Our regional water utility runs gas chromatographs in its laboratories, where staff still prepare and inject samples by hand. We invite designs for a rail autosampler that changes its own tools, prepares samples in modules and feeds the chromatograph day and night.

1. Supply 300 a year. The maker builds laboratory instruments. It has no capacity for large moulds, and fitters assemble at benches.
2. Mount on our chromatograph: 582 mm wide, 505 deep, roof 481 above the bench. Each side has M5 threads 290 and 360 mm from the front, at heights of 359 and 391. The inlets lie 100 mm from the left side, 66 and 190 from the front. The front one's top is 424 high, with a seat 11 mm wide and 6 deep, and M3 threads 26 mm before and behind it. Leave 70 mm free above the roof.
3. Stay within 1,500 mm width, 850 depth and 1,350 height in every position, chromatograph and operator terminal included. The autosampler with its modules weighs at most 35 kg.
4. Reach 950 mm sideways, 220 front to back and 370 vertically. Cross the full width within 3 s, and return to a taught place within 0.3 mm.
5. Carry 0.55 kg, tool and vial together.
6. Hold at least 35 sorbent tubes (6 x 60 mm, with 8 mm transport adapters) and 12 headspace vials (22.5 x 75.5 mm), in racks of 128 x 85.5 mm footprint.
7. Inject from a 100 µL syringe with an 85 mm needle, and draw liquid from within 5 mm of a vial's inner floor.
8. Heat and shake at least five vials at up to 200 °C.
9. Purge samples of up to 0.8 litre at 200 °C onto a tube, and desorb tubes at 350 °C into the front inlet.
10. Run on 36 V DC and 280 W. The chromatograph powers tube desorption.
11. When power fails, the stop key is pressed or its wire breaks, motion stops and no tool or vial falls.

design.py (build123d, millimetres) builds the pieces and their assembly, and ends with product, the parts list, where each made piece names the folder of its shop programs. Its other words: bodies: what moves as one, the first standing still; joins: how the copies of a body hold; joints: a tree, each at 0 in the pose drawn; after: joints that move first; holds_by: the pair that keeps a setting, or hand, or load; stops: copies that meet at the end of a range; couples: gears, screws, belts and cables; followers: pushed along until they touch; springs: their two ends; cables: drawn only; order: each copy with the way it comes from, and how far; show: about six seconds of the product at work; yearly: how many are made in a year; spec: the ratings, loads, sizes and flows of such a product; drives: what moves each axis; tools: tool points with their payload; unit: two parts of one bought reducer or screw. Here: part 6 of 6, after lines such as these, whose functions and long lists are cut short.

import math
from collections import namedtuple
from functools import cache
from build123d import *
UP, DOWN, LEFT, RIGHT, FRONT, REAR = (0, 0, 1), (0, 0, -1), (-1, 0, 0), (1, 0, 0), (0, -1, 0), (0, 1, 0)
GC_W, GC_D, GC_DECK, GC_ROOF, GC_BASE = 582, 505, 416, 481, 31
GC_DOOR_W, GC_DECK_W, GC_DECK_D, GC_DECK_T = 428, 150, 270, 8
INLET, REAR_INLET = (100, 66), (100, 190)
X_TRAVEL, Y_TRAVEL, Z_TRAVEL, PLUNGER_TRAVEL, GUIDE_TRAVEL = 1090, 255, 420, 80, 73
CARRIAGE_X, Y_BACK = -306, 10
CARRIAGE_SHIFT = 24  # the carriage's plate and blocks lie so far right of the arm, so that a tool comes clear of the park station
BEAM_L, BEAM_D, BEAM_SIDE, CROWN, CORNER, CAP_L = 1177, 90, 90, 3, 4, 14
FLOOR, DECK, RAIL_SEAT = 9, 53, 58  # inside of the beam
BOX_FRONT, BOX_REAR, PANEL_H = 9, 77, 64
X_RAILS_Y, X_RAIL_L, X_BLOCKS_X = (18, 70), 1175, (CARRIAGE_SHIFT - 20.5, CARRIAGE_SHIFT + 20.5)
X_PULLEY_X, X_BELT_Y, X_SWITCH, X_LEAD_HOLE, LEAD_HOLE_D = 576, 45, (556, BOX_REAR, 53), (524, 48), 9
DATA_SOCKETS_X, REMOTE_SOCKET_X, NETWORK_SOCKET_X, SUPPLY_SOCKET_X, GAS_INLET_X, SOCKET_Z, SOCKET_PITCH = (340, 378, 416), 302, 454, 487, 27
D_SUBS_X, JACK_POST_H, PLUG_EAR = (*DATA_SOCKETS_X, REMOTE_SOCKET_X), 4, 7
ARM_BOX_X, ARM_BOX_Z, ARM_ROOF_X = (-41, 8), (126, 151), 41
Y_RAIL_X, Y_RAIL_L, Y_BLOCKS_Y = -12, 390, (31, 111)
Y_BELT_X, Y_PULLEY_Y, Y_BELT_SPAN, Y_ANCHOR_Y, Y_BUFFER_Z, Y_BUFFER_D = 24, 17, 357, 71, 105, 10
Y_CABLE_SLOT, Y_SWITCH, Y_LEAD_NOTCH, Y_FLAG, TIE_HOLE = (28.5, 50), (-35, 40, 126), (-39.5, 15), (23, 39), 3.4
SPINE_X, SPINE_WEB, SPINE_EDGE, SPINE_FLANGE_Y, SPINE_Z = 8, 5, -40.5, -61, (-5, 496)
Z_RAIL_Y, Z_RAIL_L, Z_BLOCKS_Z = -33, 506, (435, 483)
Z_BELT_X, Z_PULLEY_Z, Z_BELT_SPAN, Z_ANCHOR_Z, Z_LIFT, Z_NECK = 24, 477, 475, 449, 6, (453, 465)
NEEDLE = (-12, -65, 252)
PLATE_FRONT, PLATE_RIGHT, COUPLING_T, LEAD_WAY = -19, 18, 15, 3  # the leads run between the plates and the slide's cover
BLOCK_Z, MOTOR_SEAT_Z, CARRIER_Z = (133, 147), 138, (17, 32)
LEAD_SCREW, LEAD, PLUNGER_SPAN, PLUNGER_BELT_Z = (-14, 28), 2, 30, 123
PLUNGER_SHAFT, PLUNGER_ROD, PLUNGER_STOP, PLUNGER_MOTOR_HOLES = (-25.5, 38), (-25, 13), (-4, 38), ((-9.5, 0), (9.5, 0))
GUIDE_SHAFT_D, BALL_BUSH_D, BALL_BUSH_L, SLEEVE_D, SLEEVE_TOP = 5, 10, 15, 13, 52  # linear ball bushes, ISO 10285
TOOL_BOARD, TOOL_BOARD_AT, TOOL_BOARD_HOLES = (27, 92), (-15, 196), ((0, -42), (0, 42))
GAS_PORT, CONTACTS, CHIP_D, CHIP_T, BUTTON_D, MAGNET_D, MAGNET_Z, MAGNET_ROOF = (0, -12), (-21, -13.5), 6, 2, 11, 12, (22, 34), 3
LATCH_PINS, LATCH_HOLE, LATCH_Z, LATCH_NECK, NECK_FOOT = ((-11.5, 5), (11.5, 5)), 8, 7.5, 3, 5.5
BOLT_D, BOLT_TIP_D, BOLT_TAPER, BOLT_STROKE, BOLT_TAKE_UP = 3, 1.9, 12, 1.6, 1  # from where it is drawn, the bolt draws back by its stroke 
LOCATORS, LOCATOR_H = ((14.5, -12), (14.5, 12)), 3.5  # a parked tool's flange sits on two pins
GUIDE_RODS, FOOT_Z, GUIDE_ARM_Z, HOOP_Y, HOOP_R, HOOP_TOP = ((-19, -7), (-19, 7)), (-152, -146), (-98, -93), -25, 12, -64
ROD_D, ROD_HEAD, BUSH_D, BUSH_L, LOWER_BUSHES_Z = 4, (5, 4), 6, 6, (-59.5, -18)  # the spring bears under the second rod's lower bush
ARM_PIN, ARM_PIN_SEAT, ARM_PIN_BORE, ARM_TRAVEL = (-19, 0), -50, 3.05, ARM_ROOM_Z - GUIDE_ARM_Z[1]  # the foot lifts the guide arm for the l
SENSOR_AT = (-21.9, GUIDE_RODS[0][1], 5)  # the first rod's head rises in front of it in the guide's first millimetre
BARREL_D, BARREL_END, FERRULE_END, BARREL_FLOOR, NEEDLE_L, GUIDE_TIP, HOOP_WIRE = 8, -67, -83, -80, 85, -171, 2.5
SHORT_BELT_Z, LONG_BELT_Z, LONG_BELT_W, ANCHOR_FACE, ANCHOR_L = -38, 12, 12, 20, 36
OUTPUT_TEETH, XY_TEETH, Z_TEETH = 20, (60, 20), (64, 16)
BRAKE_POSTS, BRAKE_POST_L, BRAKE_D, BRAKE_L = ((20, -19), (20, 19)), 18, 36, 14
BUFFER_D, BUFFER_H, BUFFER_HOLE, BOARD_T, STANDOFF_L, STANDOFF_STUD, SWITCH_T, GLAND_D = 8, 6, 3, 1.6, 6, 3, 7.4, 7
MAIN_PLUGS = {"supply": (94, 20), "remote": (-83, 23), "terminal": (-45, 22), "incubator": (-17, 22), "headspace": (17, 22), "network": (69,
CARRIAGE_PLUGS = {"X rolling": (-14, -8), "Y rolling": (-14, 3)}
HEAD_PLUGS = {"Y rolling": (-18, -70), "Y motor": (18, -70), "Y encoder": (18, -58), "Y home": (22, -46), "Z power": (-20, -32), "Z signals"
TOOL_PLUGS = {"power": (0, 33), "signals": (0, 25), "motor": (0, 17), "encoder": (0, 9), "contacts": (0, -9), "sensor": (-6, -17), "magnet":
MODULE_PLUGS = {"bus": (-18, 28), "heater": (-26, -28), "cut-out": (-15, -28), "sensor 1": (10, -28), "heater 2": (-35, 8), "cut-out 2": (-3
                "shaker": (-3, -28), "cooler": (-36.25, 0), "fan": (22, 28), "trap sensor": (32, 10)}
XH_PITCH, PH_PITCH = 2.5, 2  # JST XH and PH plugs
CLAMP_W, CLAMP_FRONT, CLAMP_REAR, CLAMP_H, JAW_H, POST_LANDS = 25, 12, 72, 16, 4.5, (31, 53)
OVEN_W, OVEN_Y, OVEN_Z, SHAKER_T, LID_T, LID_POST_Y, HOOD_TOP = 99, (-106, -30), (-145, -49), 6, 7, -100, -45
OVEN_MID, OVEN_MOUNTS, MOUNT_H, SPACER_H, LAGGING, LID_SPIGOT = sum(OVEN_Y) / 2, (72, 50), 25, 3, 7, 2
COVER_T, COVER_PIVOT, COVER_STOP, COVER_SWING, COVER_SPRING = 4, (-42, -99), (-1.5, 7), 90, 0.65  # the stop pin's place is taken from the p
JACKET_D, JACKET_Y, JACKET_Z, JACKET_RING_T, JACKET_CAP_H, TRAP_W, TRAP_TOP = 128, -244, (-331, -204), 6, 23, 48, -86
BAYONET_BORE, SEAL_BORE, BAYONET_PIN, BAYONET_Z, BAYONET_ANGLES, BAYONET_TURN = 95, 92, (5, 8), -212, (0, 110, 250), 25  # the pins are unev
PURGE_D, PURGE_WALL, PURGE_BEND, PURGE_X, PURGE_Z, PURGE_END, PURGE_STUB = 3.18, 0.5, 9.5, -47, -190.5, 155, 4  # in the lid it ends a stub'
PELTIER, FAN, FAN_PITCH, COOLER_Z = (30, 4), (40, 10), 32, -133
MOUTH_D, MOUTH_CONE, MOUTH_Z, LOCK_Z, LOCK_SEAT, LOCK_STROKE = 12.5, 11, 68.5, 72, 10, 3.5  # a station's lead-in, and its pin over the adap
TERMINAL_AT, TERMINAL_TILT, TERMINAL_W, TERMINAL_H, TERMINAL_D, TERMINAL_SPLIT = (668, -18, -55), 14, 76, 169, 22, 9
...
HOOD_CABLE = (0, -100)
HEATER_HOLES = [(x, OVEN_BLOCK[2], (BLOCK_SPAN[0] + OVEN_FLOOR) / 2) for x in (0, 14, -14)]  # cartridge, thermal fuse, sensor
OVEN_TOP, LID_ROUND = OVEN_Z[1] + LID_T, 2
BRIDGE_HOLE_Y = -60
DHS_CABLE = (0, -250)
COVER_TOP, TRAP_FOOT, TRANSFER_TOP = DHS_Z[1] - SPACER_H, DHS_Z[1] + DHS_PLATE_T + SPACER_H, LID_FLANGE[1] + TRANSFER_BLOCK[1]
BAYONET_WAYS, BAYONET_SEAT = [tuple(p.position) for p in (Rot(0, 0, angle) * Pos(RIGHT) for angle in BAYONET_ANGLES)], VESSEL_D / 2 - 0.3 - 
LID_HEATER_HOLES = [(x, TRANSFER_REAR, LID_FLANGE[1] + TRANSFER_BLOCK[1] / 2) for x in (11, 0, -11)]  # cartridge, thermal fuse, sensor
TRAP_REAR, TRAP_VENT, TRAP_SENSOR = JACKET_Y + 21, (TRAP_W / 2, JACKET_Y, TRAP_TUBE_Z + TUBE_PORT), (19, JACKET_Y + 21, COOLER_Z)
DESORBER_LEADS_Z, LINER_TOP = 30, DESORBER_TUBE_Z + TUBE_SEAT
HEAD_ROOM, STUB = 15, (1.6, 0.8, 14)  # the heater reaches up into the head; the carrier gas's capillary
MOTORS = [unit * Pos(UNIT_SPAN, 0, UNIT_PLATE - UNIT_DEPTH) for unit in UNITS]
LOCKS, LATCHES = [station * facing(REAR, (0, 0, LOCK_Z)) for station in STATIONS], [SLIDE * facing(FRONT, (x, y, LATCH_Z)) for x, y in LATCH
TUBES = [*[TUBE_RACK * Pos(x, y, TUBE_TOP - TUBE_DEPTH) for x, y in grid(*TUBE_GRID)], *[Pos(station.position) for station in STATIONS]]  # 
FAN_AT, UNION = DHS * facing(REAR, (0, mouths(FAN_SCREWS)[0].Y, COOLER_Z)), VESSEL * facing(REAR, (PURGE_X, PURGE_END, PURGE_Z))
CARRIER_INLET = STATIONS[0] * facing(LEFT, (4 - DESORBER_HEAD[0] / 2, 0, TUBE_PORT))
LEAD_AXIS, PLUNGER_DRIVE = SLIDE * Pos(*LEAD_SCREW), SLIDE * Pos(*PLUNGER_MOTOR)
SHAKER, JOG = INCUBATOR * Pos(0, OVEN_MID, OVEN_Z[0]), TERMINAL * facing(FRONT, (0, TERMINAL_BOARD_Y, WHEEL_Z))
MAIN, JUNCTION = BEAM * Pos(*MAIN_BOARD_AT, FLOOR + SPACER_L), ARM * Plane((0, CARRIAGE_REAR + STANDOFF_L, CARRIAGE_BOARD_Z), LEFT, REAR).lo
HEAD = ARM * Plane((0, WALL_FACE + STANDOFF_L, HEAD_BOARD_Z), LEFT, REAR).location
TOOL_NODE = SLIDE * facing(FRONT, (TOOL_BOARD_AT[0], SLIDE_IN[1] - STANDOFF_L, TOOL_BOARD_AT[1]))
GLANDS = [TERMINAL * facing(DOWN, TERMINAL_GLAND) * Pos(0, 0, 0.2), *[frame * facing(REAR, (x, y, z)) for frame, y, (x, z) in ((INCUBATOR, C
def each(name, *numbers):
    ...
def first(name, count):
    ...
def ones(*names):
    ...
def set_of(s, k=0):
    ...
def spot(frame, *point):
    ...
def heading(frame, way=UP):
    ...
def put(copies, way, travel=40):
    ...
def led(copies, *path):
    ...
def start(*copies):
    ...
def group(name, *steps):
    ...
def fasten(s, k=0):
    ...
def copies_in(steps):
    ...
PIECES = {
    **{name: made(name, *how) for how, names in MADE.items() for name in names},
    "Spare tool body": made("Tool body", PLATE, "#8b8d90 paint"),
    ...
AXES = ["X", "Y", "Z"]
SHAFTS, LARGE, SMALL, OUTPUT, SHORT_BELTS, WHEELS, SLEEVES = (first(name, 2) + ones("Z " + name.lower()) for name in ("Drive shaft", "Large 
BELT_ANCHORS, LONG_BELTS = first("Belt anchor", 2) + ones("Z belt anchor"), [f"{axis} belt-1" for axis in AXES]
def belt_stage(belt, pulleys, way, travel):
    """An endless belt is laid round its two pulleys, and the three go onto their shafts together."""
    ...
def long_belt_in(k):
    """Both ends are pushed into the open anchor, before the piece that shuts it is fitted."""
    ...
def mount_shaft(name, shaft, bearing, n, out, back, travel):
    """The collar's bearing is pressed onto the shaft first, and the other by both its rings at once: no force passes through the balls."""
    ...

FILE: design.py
def drive_unit(k):
    out, back, side = (heading(UNITS[k], way) for way in (UP, DOWN, REAR))
    brake = [
        put(first("Brake standoff", 2), back), group("brake", start("Brake plate-1"), put(ones("Brake body", "Brake disc"), back), fasten(BRAKE_SCREWS)), put("@brake", back), fasten(BRAKE_PLATE_SCREWS),
    ]
    return group(
        f"{AXES[k]} drive", start(f"Drive housing-{k + 1}"),
        *mount_shaft(f"{AXES[k]} spindle", SHAFTS[k], "Drive bearing", 2 * k + 1, out, back, 70),
        put(ones(f"{AXES[k]} motor stator", f"{AXES[k]} motor rotor"), out, 50), fasten(MOTOR_SCREWS, k),
        *belt_stage(SHORT_BELTS[k], (LARGE[k], SMALL[k]), back, 40), put(each("Set screw", k + 1, k + 4), side, 22), *(brake if k == 2 else []),
    )


def belt_wheels(k):
    out = heading(UNITS[k])
    return [
        fasten(UNIT_SCREWS, k), put(OUTPUT[k], out, 25), put(f"Set screw-{k + 7}", heading(UNITS[k], REAR), 9),
        put([WHEELS[k], SLEEVES[k]], out, 25), fasten(IDLER_SCREWS, k),
    ]


def tool(k, body, insert, upper_guide, foot_pieces, cover):
    n, pair = k + 1, (2 * k + 1, 2 * k + 2)
    return group(
        f"tool {n}", start(body), put(each("Latch pin", *pair), UP, 15), put(each("Park pin", *pair), FRONT), put(f"Tool chip-{n}", UP, 10),
        put(each("Guide bush", 4 * k + 1, 4 * k + 3), UP, 10), put(each("Guide bush", 4 * k + 2, 4 * k + 4), DOWN, 65), *insert,
        group(f"upper guide {n}", start(f"Guide arm-{n}"), put(upper_guide, DOWN, 15)), put(f"@upper guide {n}", DOWN, 95), put(f"Arm pin-{n}", UP, 105),
        put(each("Guide rod", *pair), UP, 160), put(f"Guide spring-{n}", DOWN, 140), group(f"foot {n}", start(f"Guide foot-{n}"), *foot_pieces), put(f"@foot {n}", DOWN, 110), *cover,
    )


SYRINGE_TOOL = tool(0, "Tool body-1", [put(ones("Syringe barrel", "Syringe plunger"), UP, 175), put("Syringe nut-1", DOWN, 110), put("Tool plate-1", FRONT, 10), fasten(TOOL_PLATE_SCREWS)], "Upper needle guide-1",
                    [put("Lower needle guide-1", DOWN, 10), put("Vial magnet-1", DOWN, 10), put("Hoop-1", UP, 10)], [])
GRIPPER_TOOL = tool(1, "Spare tool body-1", [group("ejector", start("Ejector-1"), put("Ejector rod-1", DOWN, 15)), put("@ejector", UP, 180)], "Ejector guide-1",
                    [put("Tube collet-1", DOWN, 10)], [put("Gripper cover-1", FRONT, 50), fasten(GRIPPER_COVER_SCREWS)])


def tube(n):
    return put([f"Sorbent tube-{n}", *each("Tube seal", 2 * n - 1, 2 * n)], UP, 85)


def locked_tube(k):
    return [tube(len(TUBES) - 1 + k), put([f"Lock cylinder-{k + 1}", f"Lock pin-{k + 1}"], heading(LOCKS[k]), 30)]

def module_node(k):
    return group(f"module board {k + 1}", start(f"Module board-{k + 1}"), put(each("Module standoff", *range(4 * k + 1, 4 * k + 5)), heading(MODULES[k], DOWN)), fasten(MODULE_BOARD_SCREWS, k))


def clamped(name, jaw, k, side, travel=30):
    """A module is hooked on the ledge from behind; its jaw slides in from the side."""
    return [led(name, (0, 3, 0), (0, 0, -5), (0, -90, 0)), led(jaw, (side * travel, 0, 0), (0, -3, 0), (0, 0, -8), (0, -20, 0)), fasten(JAW_SCREWS, k)]


STAND_STEPS = [
    start(*[f"{name}-1" for name in PIECES if name.startswith("Chromatograph")]),
    *[step for k, way in enumerate((LEFT, RIGHT)) for step in (
        group(f"leg {k + 1}", start(f"Leg-{k + 1}"), put(f"Mounting bracket-{k + 1}", DOWN), fasten(LEG_SCREWS, k), put(f"Post clamp-{k + 1}", UP), fasten(POST_SCREWS, k)), put(f"@leg {k + 1}", way), fasten(BRACKET_SCREWS, k))],
]
BEAM_STEPS = [
    start("Beam-1"), put(first("X rail", 2), UP), fasten(X_RAIL_SCREWS), put(ones("Home switch", "Beam bush"), REAR), fasten(SWITCH_SCREWS),
    group("main board", start("Main board-1"), put(first("Main standoff", len(MAIN_SPOTS)), DOWN), fasten(MAIN_BOARD_SCREWS)), led("@main board", (0, 0, 1), (0, 90, 0)), fasten(MAIN_FOOT_SCREWS),
    drive_unit(0), put("@X drive", RIGHT, 90), *belt_wheels(0),
]
CARRIAGE_STEPS = [
    put(each("X block", 2, 4), LEFT, 365), put(each("X block", 1, 3), LEFT, 325),
    *long_belt_in(0), put("Carriage-1", UP), fasten(X_BLOCK_SCREWS), fasten(ANCHOR_SCREWS), put(first("Saddle dowel", 2), UP, 10), led("Cable arm-1", (0, 40, 0)), fasten(CABLE_ARM_SCREWS),
]
COVER_STEPS = [
    group("rear panel", start("Rear panel-1"), put(first("Data socket", 3) + ones("Remote socket", "Network socket"), FRONT), put(first("Jack post", len(JACK_POSTS)), REAR, 10), fasten(SOCKET_SCREWS),
          put(ones("Supply socket", "Gas inlet"), REAR), put(ones("Supply socket nut", "Gas inlet nut"), FRONT)),
    put("@rear panel", REAR, 70), fasten(PANEL_SCREWS), put("Beam cover-1", LEFT, 1200),
    *[step for k, way in enumerate((RIGHT, LEFT)) for step in (
        group(f"X stop {k + 1}", start(f"X stop plate-{k + 1}"), put(each("X buffer", 2 * k + 1, 2 * k + 2), (LEFT, RIGHT)[k], 10)), put(f"@X stop {k + 1}", way), fasten(X_STOP_SCREWS, k),
        put(f"Beam cap-{k + 1}", way), fasten(CAP_SCREWS, k))],
]
SADDLE_STEPS = [
    put("Y block-1", REAR, 390), put("Y block-2", REAR, 310), *long_belt_in(1),
    group("saddle", start("Saddle-1"), put("Y belt bracket-1", RIGHT), fasten(Y_BRACKET_SCREWS), put("Y flag-1", LEFT), fasten(Y_FLAG_SCREWS)), put("@saddle", DOWN, 60), fasten(Y_BLOCK_SCREWS), fasten(ANCHOR_SCREWS, 1),
]
ARM_STEPS = [
    start("Arm profile-1"), put("Y rail-1", DOWN), fasten(Y_RAIL_SCREWS), put("Home switch-2", DOWN), fasten(SWITCH_SCREWS, 1), drive_unit(1), put("@Y drive", UP), *belt_wheels(1),
    *SADDLE_STEPS,
    group("head plate", start("Head plate-1"), put("Buffer-1", REAR, 10), put(first("Head dowel", 2), FRONT, 15)), put("@head plate", FRONT), fasten(HEAD_PLATE_SCREWS),
    put("Arm cover-1", REAR, 400), fasten(ARM_COVER_SCREWS), group("arm cap", start("Arm cap-1"), put("Buffer-2", FRONT, 10)), put("@arm cap", REAR), fasten(ARM_CAP_SCREWS),
]
HOOD_STEPS = [led(set_of(SADDLE_SCREWS), (0, 0, -30), (0, 60, 0)), put(first("Board standoff", 2), REAR), put("Carriage board-1", REAR), fasten(CARRIAGE_BOARD_SCREWS), put("Carriage hood-1", REAR, 50), *[fasten(s) for s in HOOD_SCREWS]]
SPINE_STEPS = [
    start("Spine-1"), put("Z rail-1", LEFT), fasten(Z_RAIL_SCREWS), put(first("Z stop pin", 2), FRONT, 10), put(first("Z stop sleeve", 2), FRONT, 10), put("Home switch-3", FRONT), fasten(SWITCH_SCREWS, 2),
    drive_unit(2), put("@Z drive", REAR), *belt_wheels(2),
    put("Tower wall-1", REAR), fasten(WALL_SCREWS), put("Tower bush-1", REAR), put(each("Board standoff", 3, 4, 5, 6), REAR), put("Head board-1", REAR), fasten(HEAD_BOARD_SCREWS), put(first("Cover standoff", 2), REAR),
]
PLUNGER_STEPS = [
    start("Plunger block-1"), *mount_shaft("plunger spindle", "Lead screw-1", "Screw bearing", 1, UP, DOWN, 140),
    put(ones("Plunger motor stator", "Plunger motor rotor"), UP), fasten(PLUNGER_MOTOR_SCREWS), *belt_stage("Plunger belt-1", ones("Screw pulley", "Plunger motor pulley"), DOWN, 125),
    put("Set screw-10", REAR, 20), put("Set screw-11", REAR, 9), put(ones("Plunger shaft", "Plunger rod", "Plunger stop"), DOWN, 10),
    group("carrier", start("Plunger carrier-1"), put("Ball bush-1", DOWN, 20), put(["Ball bush-2", "Guide bush-9"], UP, 20), put("Lead nut-1", UP), fasten(NUT_SCREWS), put("Plunger magnet-1", DOWN, 20), fasten(MAGNET_SCREW)),
    put("@carrier", DOWN, 50),
    group("coupling", start("Coupling plate-1"), put(ones("Contact block", "Gas nipple"), UP, 20), put("Guide sensor-1", LEFT, 15), put("Gas port seal-1", DOWN, 5)), put("@coupling", DOWN),
]
SLIDE_STEPS = [
    put("Z block-1", UP, 90), put("Z block-2", UP, 40), *long_belt_in(2),
    group("slide", start("Slide-1"), group("plunger drive", *PLUNGER_STEPS), put("@plunger drive", FRONT, 60), fasten(COUPLING_SCREWS), fasten(BLOCK_SCREWS), fasten(SLIDE_SIDE_SCREWS),
          put("Z belt bracket-1", RIGHT), fasten(Z_BRACKET_SCREWS)),
    put("@slide", FRONT, 80), fasten(Z_BLOCK_SCREWS), fasten(Z_ANCHOR_SCREWS), put(each("Board standoff", 7, 8), FRONT, 8), put("Tool board-1", LEFT), fasten(TOOL_BOARD_SCREWS),
    SYRINGE_TOOL, put("@tool 1", DOWN, 30), *[put([f"Latch solenoid-{n}", f"Latch bolt-{n}"], FRONT, 25) for n in (1, 2)], put("Slide cover-1", FRONT, 60), fasten(SLIDE_COVER_SCREWS),
]
HEAD_STEPS = [group("spine", *SPINE_STEPS), led("@spine", (0, -8, 0), (0, 0, 300)), fasten(SPINE_SCREWS)]
TOWER_STEPS = [
    group("left cover", start("Left cover-1"), put(first("Clinch nut", 2), FRONT, 10), put("Guard-1", DOWN, 250)), led("@left cover", (-15, 0, 0), (0, -100, 0)), fasten(LEFT_COVER_SCREWS), put("Front cover-1", FRONT, 100), fasten(FRONT_COVER_SCREWS),
    put("Rear cover-1", UP, 360), fasten(REAR_COVER_SCREWS), put("Tower cap-1", UP), fasten(TOWER_CAP_SCREW),
]
INCUBATOR_STEPS = [
    start("Shaker plate-1"), put(first("Snubber pin", 2), DOWN, 10), put(first("Snubber sleeve", 2), DOWN, 10),
    put(ones("Shaker motor case", "Shaker motor rotor"), DOWN), fasten(SHAKER_SCREWS), put(first("Rubber mount", 4), DOWN), fasten(MOUNT_TOP_SCREWS),
    put(first("Heat spacer", 2), UP), put("Oven lagging-1", UP), put("Heater block-1", UP, 90), fasten(OVEN_SCREWS), put(ones("Incubator heater", "Thermal fuse", "Temperature sensor"), REAR, 65), put("Oven shell-1", FRONT, 80), fasten(SHELL_SCREWS),
    group("incubator base", start("Incubator base-1"), put(first("Incubator foot", 4), DOWN, 10), module_node(0), put("@module board 1", UP), fasten(MODULE_FOOT_SCREWS[0])), put("@incubator base", DOWN), fasten(MOUNT_FOOT_SCREWS),
    put("Incubator hood-1", UP, 125), fasten(REAR_HOOD_SCREWS), put(first("Incubator cheek", 2), UP, 120), fasten(INCUBATOR_SCREWS), put(each("Side clamp", 3, 4), UP), *[fasten(s) for s in CHEEK_SCREWS],
]
LID_STEPS = [
    group("brazed lid", start("Vessel lid-1"), put("Transfer tube-1", UP, 10), put("Purge tube-1", UP, 25)), start("@brazed lid"),
    *[put(f"Bayonet pin-{n}", way, 10) for n, way in enumerate(BAYONET_WAYS, 1)], put("Vessel seal-1", DOWN, 10), put("Foot seal-1", UP, 10), put("Tube clip-1", REAR, 25), put("Purge union-1", REAR, 15), put("Relief valve-1", DOWN, 15),
    group("lid heater", start("Transfer block-1"), put(["Transfer heater-1", "Thermal fuse-2", "Temperature sensor-2"], REAR, 45)), put("@lid heater", UP, 50),
    put(each("Heat spacer", 5, 6, 7, 8), UP), put("Transfer lagging-1", UP, 50), put("Lid cover-1", UP), put([*first("Bridge spacer", 4), "Neck sleeve-1"], UP),
]
BRIDGE_STEPS = [
    start("Bridge plate-1"), put(each("Bridge spacer", 5, 6), UP), group("trap", start("Trap block-1"), put("Trap sensor-1", REAR, 25), put("Peltier element-1", REAR, 10)), put("@trap", UP), fasten(TRAP_SCREWS),
    group("cooler", start("Trap cooler-1"), put("Trap post-1", UP), put("Fan-1", REAR), fasten(FAN_SCREWS)), put("@cooler", REAR), fasten(COOLER_SCREWS), put("Line post-1", UP), fasten(LINE_POST_SCREW),
    group("vessel lid", *LID_STEPS), put("@vessel lid", DOWN), fasten(VESSEL_LID_SCREWS),
]
HEADSPACE_STEPS = [
    start("Headspace body-1"), put("Jacket-1", FRONT), fasten(JACKET_SCREWS), put("Jacket bush-1", FRONT, 10),
    group("mantle", start("Jacket ring-1"), put("Vessel heater-1", DOWN), fasten(MANTLE_SCREWS)), put("@mantle", UP, 135), fasten(RING_SCREWS),
    group("bridge", *BRIDGE_STEPS), put("@bridge", UP, 60), fasten(DHS_PLATE_SCREWS), fasten(CLIP_SCREW), put("Fitting-6", RIGHT), put("Headspace post-1", UP), fasten(DHS_POST_SCREWS), put("Post clamp-4", UP), fasten(POST_SCREWS, 3),
    module_node(1), led("@module board 2", (-0.5, 0, 0), (0, 170, 0)), fasten(MODULE_FOOT_SCREWS[1]), put("Headspace back-1", REAR), fasten(DHS_LID_SCREWS),
]
VESSEL_STEPS = [start("Jacket cap-1"), put("Foot lagging-1", UP), put(first("Foot spacer", 3), UP), put("Vessel-1", UP), fasten(JACKET_CAP_SCREWS)]
DESORBER_STEPS = [
    put("Chamber seal-1", UP, 10), group("desorber base", start("Desorber base-1"), put("Desorber post-1", UP, 15)), put("@desorber base", UP), fasten(DESORBER_FOOT_SCREWS),
    group("desorber body", start("Desorber body-1"), put(each("Fitting", 3, 4, 5), LEFT), put("Port plate-1", LEFT, 20), fasten(PORT_PLATE_SCREWS)),
    put("@desorber body", UP, 60), put("Desorber plate-1", UP, 10), fasten(DESORBER_SCREWS),
    group("chamber", start("Desorber head-1"), put("Desorber liner-1", DOWN, 25), put("Carrier capillary-1", LEFT, 10), put("Desorber heater-1", DOWN, 80)), put("@chamber", UP, 75), fasten(CHAMBER_SCREWS),
    put("Thumb screw-1", UP, 15), *locked_tube(0),
]
MODULE_STEPS = [
    group("park station", start("Park station-1"), put(first("Park locator", len(PARK_PINS)), UP, 15), put("Wide clamp-1", UP), fasten(POST_SCREWS, 4)),
    clamped("@park station", "", 8, 1)[0], led("Wide jaw-1", (0, -3, 0), (0, 0, -5), (-130, 0, 0)), fasten(JAW_SCREWS, 8), GRIPPER_TOOL, led("@tool 2", (0, 0, LOCATOR_H + 0.3), (-70, 0, 0)),
    *[group(f"hanger {k + 1}", start(f"Hanger-{k + 1}"), put(each("Hanger dowel", 2 * k + 1, 2 * k + 2), way, 15), put(f"Side clamp-{k + 1}", way, 10), fasten(HANGER_SCREWS[k])) for k, way in enumerate((RIGHT, LEFT))],
    group("tray holder", start("Tray plate-1"), put(first("Rack pin", 6), UP), put("@hanger 1", UP), put("@hanger 2", UP), fasten(TRAY_SCREWS)),
    *clamped("@tray holder", "Jaw-5", 4, 1), *clamped("", "Jaw-6", 5, -1)[1:],
    group("tube rack", start("Tube rack base-1"), put("Tube block-1", UP), fasten(TUBE_BLOCK_SCREWS), put("Tube cover-1", FRONT), fasten(TUBE_COVER_SCREWS), fasten(INDEX_SCREW)),
    put("@tube rack", UP), fasten(RACK_SCREW), *[tube(n) for n in range(1, 41)],
    put("Vial rack-1", UP), *[put([f"Sample vial-{n}", f"Sample cap-{n}"], UP) for n in range(1, 16)],
    group("wash station", start("Wash block-1"), put("Wash post-1", UP), fasten(WASH_SCREWS), put("Post clamp-3", UP), fasten(POST_SCREWS, 2), put(first("Fitting", 2), DOWN)), *clamped("@wash station", "Jaw-3", 2, 1),
    *[put([f"Wash vial-{n}", f"Wash cap-{n}"], UP) for n in range(1, 6)],
    group("incubator", *INCUBATOR_STEPS), *clamped("@incubator", "Jaw-7", 6, 1), *clamped("", "Jaw-8", 7, -1)[1:],
    put("Lid lagging-1", UP, 15), put(each("Heat spacer", 3, 4), UP, 10), group("lid", start("Oven lid-1"), put("Cover stop-1", UP)), put("@lid", UP, 10), fasten(OVEN_LID_SCREWS),
    group("vial cover", start("Vial cover-1"), put("Lid post-1", UP)), put("@vial cover", UP, 10), put("Cover washer-1", UP, 10), put("Cover pivot-1", UP, 15),
    group("headspace unit", *HEADSPACE_STEPS), *clamped("@headspace unit", "Jaw-4", 3, 1),
    group("vessel", *VESSEL_STEPS), {**put("@vessel", DOWN, 150), "turn": {"at": spot(VESSEL), "axis": UP, "angle": -BAYONET_TURN}}, *locked_tube(1), *DESORBER_STEPS,
    group("terminal", start("Terminal board-1"), *[put(copies, heading(TERMINAL, FRONT)) for copies in ([*ones("Terminal display", "Back key", "Stop key"), *first("Terminal key", 2)], ones("Jog encoder", "Jog wheel"), "Terminal front-1")],
          put("Terminal back-1", heading(TERMINAL, REAR)), fasten(TERMINAL_SCREWS), put("Cable gland-1", heading(TERMINAL, DOWN), 10), put("Terminal arm-1", heading(TERMINAL, REAR)), fasten(TERMINAL_MOUNT_SCREWS)),
    put("@terminal", DOWN), fasten(TERMINAL_ARM_SCREWS), put(["Cable gland-2", "Hood gland-1"], REAR, 10), put(first("Bus plug", 3) + ones("Remote plug"), REAR, 10), fasten(PLUG_SCREWS),
]
ORDER = [
    *STAND_STEPS, group("beam", *BEAM_STEPS, *CARRIAGE_STEPS, *COVER_STEPS), led("@beam", (0, -3, 0), (0, 0, 40)), *[step for k in range(2) for step in clamped("", f"Jaw-{k + 1}", k, 1)[1:]],
    group("arm", *ARM_STEPS), put("@arm", UP), *HOOD_STEPS, *HEAD_STEPS, *SLIDE_STEPS, *TOWER_STEPS, *MODULE_STEPS,
]

TURNING = {
    **{f"{axis} shaft": [SHAFTS[k], LARGE[k], OUTPUT[k], *each("Drive bearing inner ring", 2 * k + 1, 2 * k + 2), *each("Set screw", k + 1, k + 7), *(["Brake disc-1"] if k == 2 else [])] for k, axis in enumerate(AXES)},
    **{f"{axis} motor": [f"{axis} motor rotor-1", SMALL[k], f"Set screw-{k + 4}"] for k, axis in enumerate(AXES)},
    **{f"{axis} idler": [WHEELS[k]] for k, axis in enumerate(AXES)},
    "lead screw": [*ones("Lead screw", "Screw pulley"), *first("Screw bearing inner ring", 2), "Set screw-10"],
    "plunger motor": [*ones("Plunger motor rotor", "Plunger motor pulley"), "Set screw-11"],
    "plunger": [*ones("Plunger carrier", "Lead nut", "Plunger magnet", "Syringe plunger"), *first("Ball bush", 2), "Guide bush-9", *set_of(NUT_SCREWS), *set_of(MAGNET_SCREW)],
    "needle guide": [*ones("Guide foot", "Lower needle guide", "Vial magnet", "Hoop"), *first("Guide rod", 2)],
    "guide arm": ones("Guide arm", "Upper needle guide", "Arm pin"), "vessel": copies_in(VESSEL_STEPS),
    "left latch": ["Latch bolt-1"], "right latch": ["Latch bolt-2"], "desorber lock": ["Lock pin-1"], "trap lock": ["Lock pin-2"],
    "shaker": ["Shaker motor rotor-1"], "jog wheel": ["Jog wheel-1"], "vial cover": ones("Vial cover", "Lid post"),
}


def link(steps, *others):
    taken = {copy for copies in (*TURNING.values(), LONG_BELTS, *others) for copy in copies}
    return [copy for copy in copies_in(steps) if copy not in taken]


def hinge(name, on, frame):
    return {"name": name, "type": "hinge", "on": on, "moves": name, "at": spot(frame), "axis": heading(frame)}


CARRIERS = ["frame", "arm", "arm"]
# Sprung pins that a drive draws back: joint, the body it is on, frame, stroke, case and pin, what the pin bears on when out, force
PINS = [
    *[(f"{side} latch", "slide", LATCHES[k] * Pos(0, 0, LATCH_CASE[0] + 3), BOLT_STROKE, [f"Latch solenoid-{k + 1}", f"Latch bolt-{k + 1}"], f"Latch pin-{k + 1}", 1) for k, side in enumerate(("left", "right"))],
    *[(f"{place} lock", "frame", LOCKS[k] * Pos(0, 0, LOCK_SEAT), LOCK_STROKE, [f"Lock cylinder-{k + 1}", f"Lock pin-{k + 1}"], f"Lock cylinder-{k + 1}", 6) for k, place in enumerate(("desorber", "trap"))],
]
X_RANGE = [end * X_TRAVEL / 2 - CARRIAGE_X - CARRIAGE_SHIFT for end in (-1, 1)]


def cable(d, finish, *runs):
    """A run is a body, a frame and corners in it; a fourth number is that corner's radius."""
    corners = [(body, (frame * Pos(c[:3])).position, c[3] if len(c) > 3 else 4 * d) for body, frame, *run in runs for c in run]
    legs = [b[1] - a[1] for a, b in zip(corners, corners[1:])]
    rooms = [leg.length * (0.9 if k in (0, len(legs) - 1) else 0.48) for k, leg in enumerate(legs)]
    through = [(*corners[0][:2], legs[0])]
    for k, (body, point, radius) in enumerate(corners[1:-1]):
        a, b = legs[k].normalized(), legs[k + 1].normalized()
        back = min(max(radius * math.tan(math.radians(a.get_angle(b)) / 2), 1), rooms[k], rooms[k + 1])
        through += [(body, point - a * back, a), (body, point + b * back, b)]
    through.append((*corners[-1][:2], legs[-1]))
    return {"d": d, "finish": finish, "through": [[body, [round(v, 2) for v in point], [round(v, 3) for v in way.normalized()]] for body, point, way in through]}


def into(body, board, plug, rise):
    """The last run of a lead: straight down into its plug."""
    return body, board, (*plug, BOARD_T + rise), (*plug, BOARD_T)


def out_of(body, board, plug, rise):
    return body, board, (*plug, BOARD_T), (*plug, BOARD_T + rise)


def bus(k, *runs, inside):
    x = DATA_SOCKETS_X[k]
    return cable(3, "grey rubber", ("frame", BEAM, (x, BEAM_D + 26, SOCKET_Z), (x, BEAM_D + 42 + 4 * (k == 0), SOCKET_Z)), *runs, ("frame", GLANDS[k], (0, 0, 20), (0, 0, -3)), *inside)


def slide_lead(plug, side, *corners):
    """Rises in the way in front of the plates, and goes round the motor to the tool board."""
    x, z = corners[-1][0], TOOL_BOARD_AT[1] + TOOL_PLUGS[plug][1]
    round_motor = [(-33, -10, z), (-30, 16, z)] if side is LEFT else [(5, 8, z)]
    return ("slide", SLIDE, *corners, (x, WAY_Y, z), *round_motor), into("slide", TOOL_NODE, TOOL_PLUGS[plug], 14)


def z_rolling(plug, tool_plug, shift):
    z = NEEDLE[2] + TOOL_BOARD_AT[1] + TOOL_PLUGS[tool_plug][1]
    y = -52 - shift
    return cable(0.6, FLAT, out_of("arm", HEAD, HEAD_PLUGS[plug], 12 + shift), ("arm", ARM, (45, 7.6 + shift, 297 - shift), (45, y, 297 - shift), (47, y, Z_BEND, 9), (28, y, Z_BEND, 9)),
                 ("slide", ARM, (28, y, 432), (34, y + 5, Z_ANCHOR_Z), (28, y - 2, z), (-20, y - 2, z)), into("slide", TOOL_NODE, TOOL_PLUGS[tool_plug], 16))


def trap_lead(plug, pin, shift, *corners):
    """Runs back along the bridge plate, and down through its hole to its pin, which stands so far from the plug's middle."""
    x, y = MODULE_PLUGS[plug]
    return cable(1.2, SIGNAL, ("frame", DHS, *corners, (14 + shift, -160, TRAP_FOOT), (shift, BRIDGE_HOLE_Y - 14, TRAP_FOOT), (shift, BRIDGE_HOLE_Y, TRAP_FOOT), (shift, BRIDGE_HOLE_Y, -198)), into("frame", MODULES[1], (x + pin, y), 22))


POWER, SIGNAL, FLAT, TUBE, HOT = "black rubber", "grey rubber", "#c8a04a plastic", "white plastic", "white glass fibre"
X_BEND, Y_BEND, Z_BEND = -444, 268, 215  # the rolling bends as drawn; each moves half as far as its axis
WAY_Y = PLATE_FRONT - LEAD_WAY / 2

CABLES = [
    cable(2.5, POWER, ("frame", BEAM, (SUPPLY_SOCKET_X, BOX_REAR, SOCKET_Z)), into("frame", MAIN, MAIN_PLUGS["supply"], 11.4)),
    *[cable(2.5, SIGNAL, ("frame", BEAM, (x, BEAM_D - 16, SOCKET_Z)), into("frame", MAIN, MAIN_PLUGS[name], 11.4)) for x, name in zip((*D_SUBS_X, NETWORK_SOCKET_X), ("terminal", "incubator", "headspace", "remote", "network"))],
    cable(3, POWER, ("frame", BEAM, (517.8, 42.5, 38)), into("frame", MAIN, MAIN_PLUGS["X motor"], 19.4)),
    cable(2, SIGNAL, ("frame", BEAM, (520, 35, 49)), into("frame", MAIN, MAIN_PLUGS["X encoder"], 30)),
    cable(1.2, SIGNAL, ("frame", BEAM, (538, 81.5, 51), (X_LEAD_HOLE[0], 81.5, X_LEAD_HOLE[1]), (X_LEAD_HOLE[0], 69, X_LEAD_HOLE[1]), (490, 69, X_LEAD_HOLE[1])), into("frame", MAIN, MAIN_PLUGS["X home"], 28)),
    cable(0.6, FLAT, out_of("frame", MAIN, MAIN_PLUGS["rolling"], 16), ("frame", BEAM, (258, 56, 34.6), (258, 80, 34.6), (246, 80, 34.6), (246, 80, 10, 8), (X_BEND, 82, 10, 17), (X_BEND, 82, 44.4, 17)),
          ("carriage", ARM, (19.5, 82, 44.4), (19.5, 87, 44.4), (19.5, 87, 69), (19.5, 108, 69), (14, 108, 46), (14, 132, 46)), into("carriage", JUNCTION, CARRIAGE_PLUGS["X rolling"], 9)),
    cable(0.6, FLAT, out_of("carriage", JUNCTION, CARRIAGE_PLUGS["Y rolling"], 9), ("carriage", ARM, (18, 132.6, 104), (30, 132.6, 104)),
          ("arm", ARM, (30, Y_BEND, 104, 11), (30, Y_BEND, 127, 11), (Y_CABLE_SLOT[0], 48.5, 127), (Y_CABLE_SLOT[0], 48.5, 205)), into("arm", HEAD, HEAD_PLUGS["Y rolling"], 40)),
    cable(2, POWER, ("arm", ARM, (-22, 36.4, 166), (-22, 46, 166), (-22, 46, 228)), into("arm", HEAD, HEAD_PLUGS["Y motor"], 44)),
    cable(2, SIGNAL, ("arm", ARM, (-28, 32.2, 155), (-28, 46, 155), (-28, 46, 232)), into("arm", HEAD, HEAD_PLUGS["Y encoder"], 50)),
    cable(1.2, SIGNAL, ("arm", ARM, (Y_LEAD_NOTCH[0], 22, 121), (*Y_LEAD_NOTCH, 121), (*Y_LEAD_NOTCH, 240)), into("arm", HEAD, HEAD_PLUGS["Y home"], 18)),
    cable(2, POWER, ("arm", ARM, (-20, 2, 456.8), (-20, 2, 444), (-20, 14, 420)), into("arm", HEAD, HEAD_PLUGS["Z motor"], 18)),
    cable(2, SIGNAL, ("arm", ARM, (-34.3, -8, Z_PULLEY_Z), (-44, -8, Z_PULLEY_Z), (-40, 20, 440)), into("arm", HEAD, HEAD_PLUGS["Z encoder"], 24)),
    cable(1.5, POWER, ("arm", ARM, (Z_BELT_X, 40, Z_PULLEY_Z - BRAKE_D / 2)), into("arm", HEAD, HEAD_PLUGS["brake"], 44)),
    cable(1.2, SIGNAL, ("arm", ARM, (46, -42, 424), (45, -42, 304), (45, 12, 304)), into("arm", HEAD, HEAD_PLUGS["Z home"], 16)),
    z_rolling("Z signals", "signals", 0), z_rolling("Z power", "power", 2),
    cable(1.8, POWER, ("slide", SLIDE, (-15, -2, MOTOR_SEAT_Z + 62)), into("slide", TOOL_NODE, TOOL_PLUGS["motor"], 39.9)),
    cable(1.8, SIGNAL, ("slide", SLIDE, (-15, 12.9, 198)), into("slide", TOOL_NODE, TOOL_PLUGS["encoder"], 12)),
    cable(1, SIGNAL, *slide_lead("contacts", LEFT, (*CONTACTS, COUPLING_T), (*CONTACTS, 30), (-24, WAY_Y, 60))),
    cable(1, SIGNAL, *slide_lead("sensor", LEFT, (SENSOR_AT[0] - 6.6, *SENSOR_AT[1:]), (SENSOR_AT[0] - 6.6, SENSOR_AT[1], 30), (-26, WAY_Y, 60))),
    *[cable(1, SIGNAL, *slide_lead(f"latch {k + 1}", side, (x, WAY_Y + 0.9, LATCH_Z), (x, WAY_Y, 60), (x + shift, WAY_Y, 120))) for k, ((x, _), side, shift) in enumerate(zip(LATCH_PINS, (LEFT, RIGHT), (-10.5, 0)))],
    cable(1, SIGNAL, ("plunger", SLIDE, (5.3, 0, MAGNET_Z[1]), (5.3, 0, 44), (13.5, 3, 44)), *slide_lead("magnet", RIGHT, (13.5, 3, 18, 8), (13.5, -16, 18, 8), (13.5, -16, 105), (13.5, WAY_Y, 125))),
    cable(1.6, TUBE, ("frame", BEAM, (GAS_INLET_X, 82, SOCKET_Z), (GAS_INLET_X, 68, SOCKET_Z), (262, 68, 26), (262, 85, 22), (236, 86, 11), (X_BEND + 2, 86, 11, 15), (X_BEND + 2, 86, 43, 15)),  # purge gas
          ("carriage", ARM, (4, 86.2, 43), (4, 86.2, 69.9), (4, 101, 69.9), (16, 106, 69.9), (16, 119, 69.9), (16, 119, 106), (28, 119, 106)),
          ("arm", ARM, (28, Y_BEND - 2, 106, 9), (28, Y_BEND - 2, 125, 9), (Y_CABLE_SLOT[0], 44, 125), (Y_CABLE_SLOT[0], 44, 205), (42, 24, 250), (43, 24, 300), (43, -59, 300), (45, -59, Z_BEND + 2, 7), (30, -59, Z_BEND + 2, 7)),
          ("slide", ARM, (30, -59, 484)), ("slide", SLIDE, (GAS_PORT[0], WAY_Y, 226), (GAS_PORT[0], WAY_Y, 60), (*GAS_PORT, 40), (*GAS_PORT, COUPLING_T + 6))),
    bus(0, ("frame", BEAM, (375, BEAM_D + 46, 41.5), (590, BEAM_D + 14, 41.5), (600, BEAM_D + 10, -10), (TERMINAL_AT[0], 50, -10)), ("frame", TERMINAL, (0, 45, -20)),
        inside=[("frame", TERMINAL, (0, TERMINAL_GLAND[1], TERMINAL_PLUG_Z))]),
    bus(1, ("frame", INCUBATOR, (58, BEAM_D + 42, HOOD_CABLE[1] + 30), (30, BEAM_D + 36, HOOD_CABLE[1])), inside=[("frame", GLANDS[1], (0, 0, -24)), into("frame", MODULES[0], MODULE_PLUGS["bus"], 25)]),
    bus(2, ("frame", DHS, (20, BEAM_D + 42, SOCKET_Z), (20, BEAM_D + 42, DHS_CABLE[1])), inside=[("frame", GLANDS[2], (0, 0, -90)), into("frame", MODULES[1], MODULE_PLUGS["bus"], 24)]),
    cable(3, SIGNAL, ("frame", BEAM, (REMOTE_SOCKET_X, BEAM_D + 26, SOCKET_Z), (REMOTE_SOCKET_X, BEAM_D + 42, SOCKET_Z)), ("frame", LEGS[1], (8, BEAM_D + 20, 10), (0, CLAMP_REAR + 4, -40), (0, CLAMP_REAR + 4, -240), (0, 110, -262)),
          ("frame", Pos(), (GC_W + 10, GC_D + 20, 380), (GC_W - 40, GC_D + 20, 380), (GC_W - 40, GC_D, 380))),  # ready and start
    *[cable(1.5, HOT, ("frame", INCUBATOR, (x, y, z), (x, OVEN_Y[1] + 8, z)), into("frame", MODULES[0], MODULE_PLUGS[plug], 20))
      for (x, y, z), plug in zip((*HEATER_HOLES, (0, OVEN_MID + 18, OVEN_Z[0] - 2)), ("heater", "cut-out", "sensor 1", "shaker"))],
    *[cable(1.5, HOT, ("frame", DHS, (x, JACKET_Y + JACKET_D / 2 - 4, DHS_CABLE[1]), (x, -150, DHS_CABLE[1])), into("frame", MODULES[1], MODULE_PLUGS[plug], 17.4 - x)) for x, plug in ((2.2, "heater"), (0, "cut-out"), (-2.2, "sensor 1"))],
    *[cable(1.5, HOT, ("frame", VESSEL, (x, y, z), (x, y + 5, z), (x, y + 14, PURGE_Z - 1.5), (x, y + 26, PURGE_Z - 1.5), (lane, y + 50, PURGE_Z - 1.5)), into("frame", MODULES[1], MODULE_PLUGS[plug], 17.4 - lane))
      for (x, y, z), lane, plug in zip(LID_HEATER_HOLES, (-7, -9, -11), ("heater 2", "cut-out 2", "sensor 2"))],
    *[trap_lead("cooler", pin, x - 24, (PELTIER[0] / 2, TRAP_REAR + 2, z), (x, TRAP_REAR + 2, z), (x, -190, TRAP_FOOT)) for pin, x, z in ((0, 25.6, COOLER_Z - 12), (XH_PITCH, 27.2, COOLER_Z - 6))],
    trap_lead("trap sensor", 0, 5, (TRAP_SENSOR[0], TRAP_REAR + 0.7, COOLER_Z), (29, TRAP_REAR + 2, COOLER_Z), (29, -188, TRAP_FOOT)),
    *[trap_lead("fan", pin, shift, (14 + shift, JACKET_Y + 60, COOLER_Z - FAN[0] / 2), (14 + shift, JACKET_Y + 60, TRAP_FOOT)) for pin, shift in ((-PH_PITCH / 2, -2), (PH_PITCH / 2, 0))],
    *[cable(1.5, HOT, ("frame", DESORBER * Pos(side, 0, 0), (0, 6.4, DESORBER_LEADS_Z), (0, 50, DESORBER_LEADS_Z), (28, 80, 6), (28, GC_DECK_D - INLET[1] + 1.7, 6))) for side in (-1, 1)],
]

product = {
    "name": "Rail autosampler with tool changer on a gas chromatograph",
    "yearly": 300,
    "pieces": PIECES,
    "bodies": {"frame": ["Beam-1"], "carriage": link(CARRIAGE_STEPS + SADDLE_STEPS + HOOD_STEPS), "arm": link(ARM_STEPS + HEAD_STEPS + TOWER_STEPS, copies_in(SADDLE_STEPS)) + LONG_BELTS[1:], "slide": link(SLIDE_STEPS), **TURNING},
    # Set screws, latch solenoids, the cover's pivot and the screws of the drives and the shaker are set in thread locker
    "joins": [
        # The journals are k5, drawn at their nominal size
        *[[f"Drive bearing outer ring-{n}", f"Drive housing-{(n + 1) // 2}", "press"] for n in range(1, 7)], *[[f"Drive bearing inner ring-{n}", SHAFTS[(n - 1) // 2], "press"] for n in range(1, 7)],
        *[[f"Screw bearing {ring} ring-{n}", seat, "press"] for n in (1, 2) for ring, seat in (("outer", "Plunger block-1"), ("inner", "Lead screw-1"))], ["Brake disc-1", "Z drive shaft-1", "glue"],
        *[[f"X buffer-{n}", f"X stop plate-{(n + 1) // 2}", "press"] for n in range(1, 5)], ["Buffer-1", "Head plate-1", "press"], ["Buffer-2", "Arm cap-1", "press"],
        *[join for n in (1, 2) for join in ([f"Z stop pin-{n}", "Spine-1", "press"], [f"Z stop sleeve-{n}", f"Z stop pin-{n}", "press"])],
        *[[copy, "Head plate-1", "press"] for copy in first("Head dowel", 2)], *[[copy, "Plunger block-1", "press"] for copy in ones("Plunger shaft", "Plunger rod", "Plunger stop")],
        *[[copy, "Plunger carrier-1", "glue"] for copy in first("Ball bush", 2)], ["Guide bush-9", "Plunger carrier-1", "press"],
        *[[copy, "Coupling plate-1", "glue"] for copy in ones("Contact block", "Guide sensor")], ["Gas port seal-1", "Coupling plate-1", "press"],
        ["Guard-1", "Left cover-1", "glue"], *[[copy, "Left cover-1", "press"] for copy in first("Clinch nut", 2)], *[[copy, "Carriage-1", "press"] for copy in first("Saddle dowel", 2)],
        ["Syringe plunger-1", "Plunger magnet-1", "magnet"], ["Hoop-1", "Guide foot-1", "glue"], ["Upper needle guide-1", "Guide arm-1", "press"], ["Lower needle guide-1", "Guide foot-1", "press"], ["Vial magnet-1", "Lower needle guide-1", "glue"],
        ["Ejector guide-1", "Guide arm-2", "press"], ["Tube collet-1", "Guide foot-2", "press"], ["Ejector rod-1", "Ejector-1", "glue"], *[[copy, "Spare tool body-1", "rests"] for copy in ("Ejector-1", "Arm pin-2")],
        *[join for n, body in enumerate(ones("Tool body", "Spare tool body"), 1) for join in (
            [f"Tool chip-{n}", body, "glue"], [f"Arm pin-{n}", f"Guide arm-{n}", "glue"], *[[f"Guide bush-{4 * n - k}", body, "press"] for k in range(4)],
            *[[copy, body, "press"] for name in ("Latch pin", "Park pin") for copy in each(name, 2 * n - 1, 2 * n)], *[[copy, f"Guide foot-{n}", "glue"] for copy in each("Guide rod", 2 * n - 1, 2 * n)])],
        *[[copy, "Park station-1", "press"] for copy in first("Park locator", len(PARK_PINS))], *[[f"Hanger dowel-{n}", f"Hanger-{(n + 1) // 2}", "press"] for n in range(1, 5)],
        ["Spare tool body-1", "Park station-1", "rests"], ["Tube rack base-1", "Tray plate-1", "rests"], ["Vial rack-1", "Tray plate-1", "rests"],
        *[[copy, "Tray plate-1", "press"] for copy in first("Rack pin", 6)], *[[copy, "Tube block-1", "rests"] for copy in first("Sorbent tube", 40)], ["Sorbent tube-41", "Desorber liner-1", "rests"], ["Sorbent tube-42", "Trap block-1", "rests"],
        *[[copy, "Vial rack-1", "rests"] for copy in first("Sample vial", 15)], *[[copy, "Wash block-1", "rests"] for copy in first("Wash vial", 5)],
        # Heaters, fuses and sensors are bedded in ceramic cement
        *[[copy, "Transfer block-1", "glue"] for copy in ("Transfer heater-1", "Thermal fuse-2", "Temperature sensor-2")],
        *[[copy, "Heater block-1", "glue"] for copy in ones("Incubator heater", "Thermal fuse", "Temperature sensor")], ["Lid post-1", "Vial cover-1", "press"], ["Cover stop-1", "Oven lid-1", "press"],
        *[[copy, "Incubator base-1", "press"] for copy in first("Incubator foot", 4)], ["Trap post-1", "Trap cooler-1", "press"],
        *[join for n in (1, 2) for join in ([f"Snubber pin-{n}", "Shaker plate-1", "press"], [f"Snubber sleeve-{n}", f"Snubber pin-{n}", "press"])],
        *[[copy, "Trap block-1", "glue"] for copy in ones("Peltier element", "Trap sensor")], ["Peltier element-1", "Trap cooler-1", "glue"],  # heat-conducting adhesive
        *[[copy, "Vessel lid-1", "braze"] for copy in ones("Transfer tube", "Purge tube")], *[[copy, "Vessel lid-1", "press"] for copy in first("Bayonet pin", 3)], ["Purge union-1", "Purge tube-1", "crimp"], ["Relief valve-1", "Purge union-1", "crimp"],
        *[[copy, "Desorber head-1", "braze"] for copy in ones("Desorber liner", "Carrier capillary")], ["Desorber heater-1", "Desorber liner-1", "press"], ["Desorber post-1", "Desorber base-1", "press"],
        ["Terminal display-1", "Terminal board-1", "glue"], ["Jog encoder-1", "Terminal board-1", "solder"],
        *[[f"{place} bush-1", wall, "press"] for place, wall in (("Beam", "Beam-1"), ("Tower", "Spine-1"), ("Jacket", "Jacket-1"))],
        *[[gland, wall, "snap"] for gland, wall in zip((*first("Cable gland", 2), "Hood gland-1"), ones("Terminal back", "Headspace back", "Incubator hood"))],
    ],
    "joints": [
        {"name": "X", "type": "slide", "on": "frame", "moves": "carriage", "at": spot(ARM, CARRIAGE_SHIFT, X_RAILS_Y[0], RAIL_SEAT + 4), "axis": RIGHT, "range": X_RANGE},
        {"name": "Y", "type": "slide", "on": "carriage", "moves": "arm", "at": spot(ARM, Y_RAIL_X, Y_ANCHOR_Y, ARM_BOX_Z[0] - 5), "axis": REAR, "range": [Y_BACK - Y_TRAVEL, Y_BACK]},
        # Z goes all the way down only beside the chromatograph; elsewhere the guide sensor reports the first touch, 3 before the needle comes out
        {"name": "Z", "type": "slide", "on": "arm", "moves": "slide", "at": spot(ARM, SPINE_X - 4, Z_RAIL_Y, sum(Z_BLOCKS_Z) / 2), "axis": UP, "range": [-Z_TRAVEL, 0], "after": {"X": 548}},
        {"name": "plunger", "type": "slide", "on": "slide", "moves": "plunger", "at": spot(SLIDE, *PLUNGER_SHAFT, (CARRIER_Z[0] + SLEEVE_TOP) / 2), "axis": UP, "range": [0, PLUNGER_TRAVEL]},
        {"name": "needle guide", "type": "slide", "on": "slide", "moves": "needle guide", "at": spot(SLIDE, *GUIDE_RODS[0], -30), "axis": UP, "range": [0, GUIDE_TRAVEL]},
        {"name": "guide arm", "type": "slide", "on": "slide", "moves": "guide arm", "at": spot(SLIDE, *ARM_PIN, -60), "axis": UP, "range": [0, ARM_TRAVEL]},
        *[{"name": name, "type": "slide", "on": body, "moves": name, "at": spot(frame), "axis": heading(frame), "range": [0, stroke]} for name, body, frame, stroke, *_ in PINS],
        # Turned to the bayonet's open end, the vessel is drawn down out of the jacket
        {"name": "vessel", "type": "hinge", "on": "frame", "moves": "vessel", "at": spot(VESSEL, 0, 0, BAYONET_Z), "axis": UP, "range": [-BAYONET_TURN, 0], "holds_by": ones("Vessel seal", "Vessel")},
        {"name": "vial cover", "type": "hinge", "on": "frame", "moves": "vial cover", "at": spot(INCUBATOR, *COVER_PIVOT, OVEN_TOP + COVER_T / 2), "axis": DOWN, "range": [0, COVER_SWING], "holds_by": ones("Cover washer", "Vial cover")},
        *[hinge(f"{axis} {part}", CARRIERS[k], frames[k]) for k, axis in enumerate(AXES) for part, frames in (("shaft", UNITS), ("motor", [m * Pos(0, 0, 3) for m in MOTORS]), ("idler", [i * Pos(0, 0, LONG_BELT_Z + h) for i, h in zip(IDLERS, LIFTS)]))],
        hinge("lead screw", "slide", LEAD_AXIS * Pos(0, 0, sum(BLOCK_Z) / 2)), hinge("plunger motor", "slide", PLUNGER_DRIVE * Pos(0, 0, BLOCK_Z[1])), hinge("shaker", "frame", SHAKER * Pos(0, 0, -10)), hinge("jog wheel", "frame", JOG * Pos(0, 0, 2)),
    ],
    "stops": [
        {"joint": "X", "at": X_RANGE[0], "between": ["Carriage-1", "X buffer-3"]}, {"joint": "X", "at": X_RANGE[1], "between": ["Carriage-1", "X buffer-1"]},
        {"joint": "Y", "at": Y_BACK, "between": ["Saddle-1", "Buffer-1"]}, {"joint": "Y", "at": Y_BACK - Y_TRAVEL, "between": ["Saddle-1", "Buffer-2"]},
        {"joint": "Z", "at": 0, "between": ["Z belt bracket-1", "Z stop sleeve-1"]}, {"joint": "Z", "at": -Z_TRAVEL, "between": ["Z belt bracket-1", "Z stop sleeve-2"]},
        {"joint": "plunger", "at": 0, "between": ["Syringe plunger-1", "Syringe barrel-1"]}, {"joint": "plunger", "at": PLUNGER_TRAVEL, "between": ["Plunger carrier-1", "Plunger stop-1"]},
        {"joint": "needle guide", "at": 0, "between": ["Guide rod-1", "Guide bush-1"]}, {"joint": "needle guide", "at": GUIDE_TRAVEL, "between": ["Guide foot-1", "Tool body-1"]},
        {"joint": "guide arm", "at": 0, "between": ["Arm pin-1", "Tool body-1"]}, {"joint": "guide arm", "at": ARM_TRAVEL, "between": ["Guide arm-1", "Tool body-1"]},
        *[{"joint": name, "at": at, "between": [stop, pin]} for name, _, _, stroke, (case, pin), seat, _ in PINS for at, stop in ((0, seat), (stroke, case))], *[{"joint": "vessel", "at": at, "between": ones("Vessel", "Bayonet pin")} for at in (-BAYONET_TURN, 0)],
        *[{"joint": "vial cover", "at": at, "between": ones("Vial cover", "Cover stop")} for at in (0, COVER_SWING)],
    ],
    # The three long belts are cut lengths whose ends meet in their anchors; they are drawn closed
    "couples": [
        *[couple for k, (axis, sign) in enumerate(zip(AXES, (1, -1, -1))) for couple in (
            {"follows": f"{axis} shaft", "drive": axis, "ratio": sign * 360 / (OUTPUT_TEETH * PITCHES[k]), "between": [OUTPUT[k], BELT_ANCHORS[k]], "belt": f"{axis} belt-1"},
            {"follows": f"{axis} idler", "drive": f"{axis} shaft", "between": [WHEELS[k], OUTPUT[k]], "belt": f"{axis} belt-1"},
            {"follows": f"{axis} motor", "drive": f"{axis} shaft", "between": [SMALL[k], LARGE[k]], "belt": SHORT_BELTS[k]})],
        {"follows": "lead screw", "drive": "plunger", "ratio": -360 / LEAD, "between": ["Lead screw-1", "Lead nut-1"], "unit": True},
        {"follows": "plunger motor", "drive": "lead screw", "between": ["Plunger motor pulley-1", "Screw pulley-1"], "belt": "Plunger belt-1"},
    ],
    "followers": [{"joint": "guide arm", "between": ["Guide arm-1", "Guide foot-1"], "toward": -1}],
    "springs": [{"copy": "Guide spring-1", "from": ["needle guide", spot(SLIDE, *GUIDE_RODS[1], FOOT_Z[1])], "to": ["slide", spot(SLIDE, *GUIDE_RODS[1], LOWER_BUSHES_Z[1])]}],
    # Each belt stage gives 98%, the lead screw 35%; the peaks are what the bridges' 2.5 A give
    "drives": [
        {"joint": "X", "by": ones("X motor stator", "X motor rotor"), "rated": 25, "peak": 65, "speed": 500},
        {"joint": "Y", "by": ones("Y motor stator", "Y motor rotor"), "rated": 15, "peak": 45, "speed": 400},
        {"joint": "Z", "by": ones("Z motor stator", "Z motor rotor"), "rated": 54, "peak": 110, "speed": 400, "brake": True},
        {"joint": "plunger", "by": ones("Plunger motor stator", "Plunger motor rotor"), "rated": 100, "peak": 110, "speed": 200},
        {"joint": "shaker", "by": ones("Shaker motor case", "Shaker motor rotor"), "rated": 0.03, "peak": 0.06, "speed": 4500},
        *[{"joint": name, "by": pair, "rated": force, "peak": 1.3 * force, "speed": 100} for name, _, _, _, pair, _, force in PINS],
    ],
    # Vials ride on the guide's magnet and are wiped off sideways; tubes are carried by the gripper tool's collet
    "tools": [{"on": "Coupling plate-1", "at": spot(SLIDE, 0, 0, GUIDE_TIP), "payload_kg": 0.55}],
    # Rails: 36 V 8 A from the supply socket. On the main board each branch has its own fuse: each bus socket 3 A (the headspace unit's 4 A), the main and head boards' 36 V 1.5 A, the drive rail 5 A, its core to the head 3 A and to the bus 1 A.
    # The drive rail lies behind a 16 A relay and a soft-start transistor in series. A latch drops both when the RUN line falls (stop key pressed, terminal unplugged, wire broken), and keeps them off until it is reset.
    # When the drive rail falls, a relay on the main board shorts the X motor's windings, and one on the head board the Y motor's; the same fall switches their bridges off.
    # Each coil is fed ahead of a diode, so that neither the bridge's capacitors nor a coasting motor can hold the relay open.
    # 5 V 0.5 A and 3.3 V 0.5 A are stepped down on the main, head, module and terminal boards. The flat rolling cables carry 36 V, the drive rail, the bus and ground (4 A a core).
    # X motor, encoder and home switch: main board's bridge and inputs, own leads. Y and Z motors, encoders and home switches: head board's bridges and inputs, own leads.
    # Z brake and latch solenoids: head board's outputs. Plunger motor and encoder, guide sensor and the two bolt-out switches (in series): head board, by the two Z rolling cables and the tool board.
    # The tool's contacts carry only ground and the memory chip's 3.3 V line; no supply reaches them.
    # Plunger magnet: the tool board's switch. PC: Ethernet on the main board. Chromatograph: ready and start through optocouplers and the remote cable.
    # The three bus sockets are wired alike. Terminal with stop key. The incubator has a module board (heater, thermal fuse, Pt100, shaker).
    # So has the headspace unit: mantle 1.4 A and transfer heater 1.25 A, each with its switch, thermal fuse and Pt100; Peltier element and fan at 5 V 1.4 A, with the trap's NTC.
    # The chromatograph feeds the desorber, and its gas modules switch the purge, carrier and cooling gas and the locks' air. Their outside lines, the relief valve's line to a safe outlet, and the ties at the rolling cables' ends, are not drawn
    "cables": CABLES,
    "order": ORDER,
    "show": [
        {"move": {"X": 237, "Y": -34}, "seconds": 0.8}, {"move": {"Z": -120}, "seconds": 0.5}, {"move": {"Z": -192, "needle guide": 72}, "seconds": 0.4}, {"move": {"plunger": 60}, "seconds": 0.6},
        {"move": {"Z": -120, "needle guide": 0}, "seconds": 0.3}, {"move": {"Z": 0}, "seconds": 0.4}, {"move": {"X": 8, "Y": -28}, "seconds": 0.8},
        {"move": {"Z": -340}, "seconds": 0.9}, {"move": {"Z": -384, "needle guide": 44}, "seconds": 0.3}, {"move": {"plunger": 0}, "seconds": 0.4}, {"move": {"Z": -340, "needle guide": 0}, "seconds": 0.2},
        {"move": {"Z": 0}, "seconds": 0.9}, {"move": {"X": 813, "Y": -179, "shaker": 1440}, "seconds": 1.7},
    ],
    "spec": {"grams": 18000 + 12800 + 49000, "volts": 36, "watts": 280,  # robot, modules (an estimate) and chromatograph
             "hot": {"Incubator heater-1": 200, "Vessel heater-1": 200, "Transfer heater-1": 200, "Desorber heater-1": 350, "Peltier element-1": 45},
             "flows": [{"of": "nitrogen", "bar": 1, "bore": 0.8, "in": spot(UNION, 0, 0, 13), "out": spot(DHS * facing(RIGHT, TRAP_VENT), 0, 0, 11)},  # through the vessel and the tube in the trap
                       {"of": "helium", "bar": 3, "bore": 0.5, "in": spot(CARRIER_INLET, 0, 0, STUB[2] - 2), "out": spot(DESORBER, 0, 0, -GC_DECK_T - 10)}]},  # through the tube in the desorber, into the inlet
}
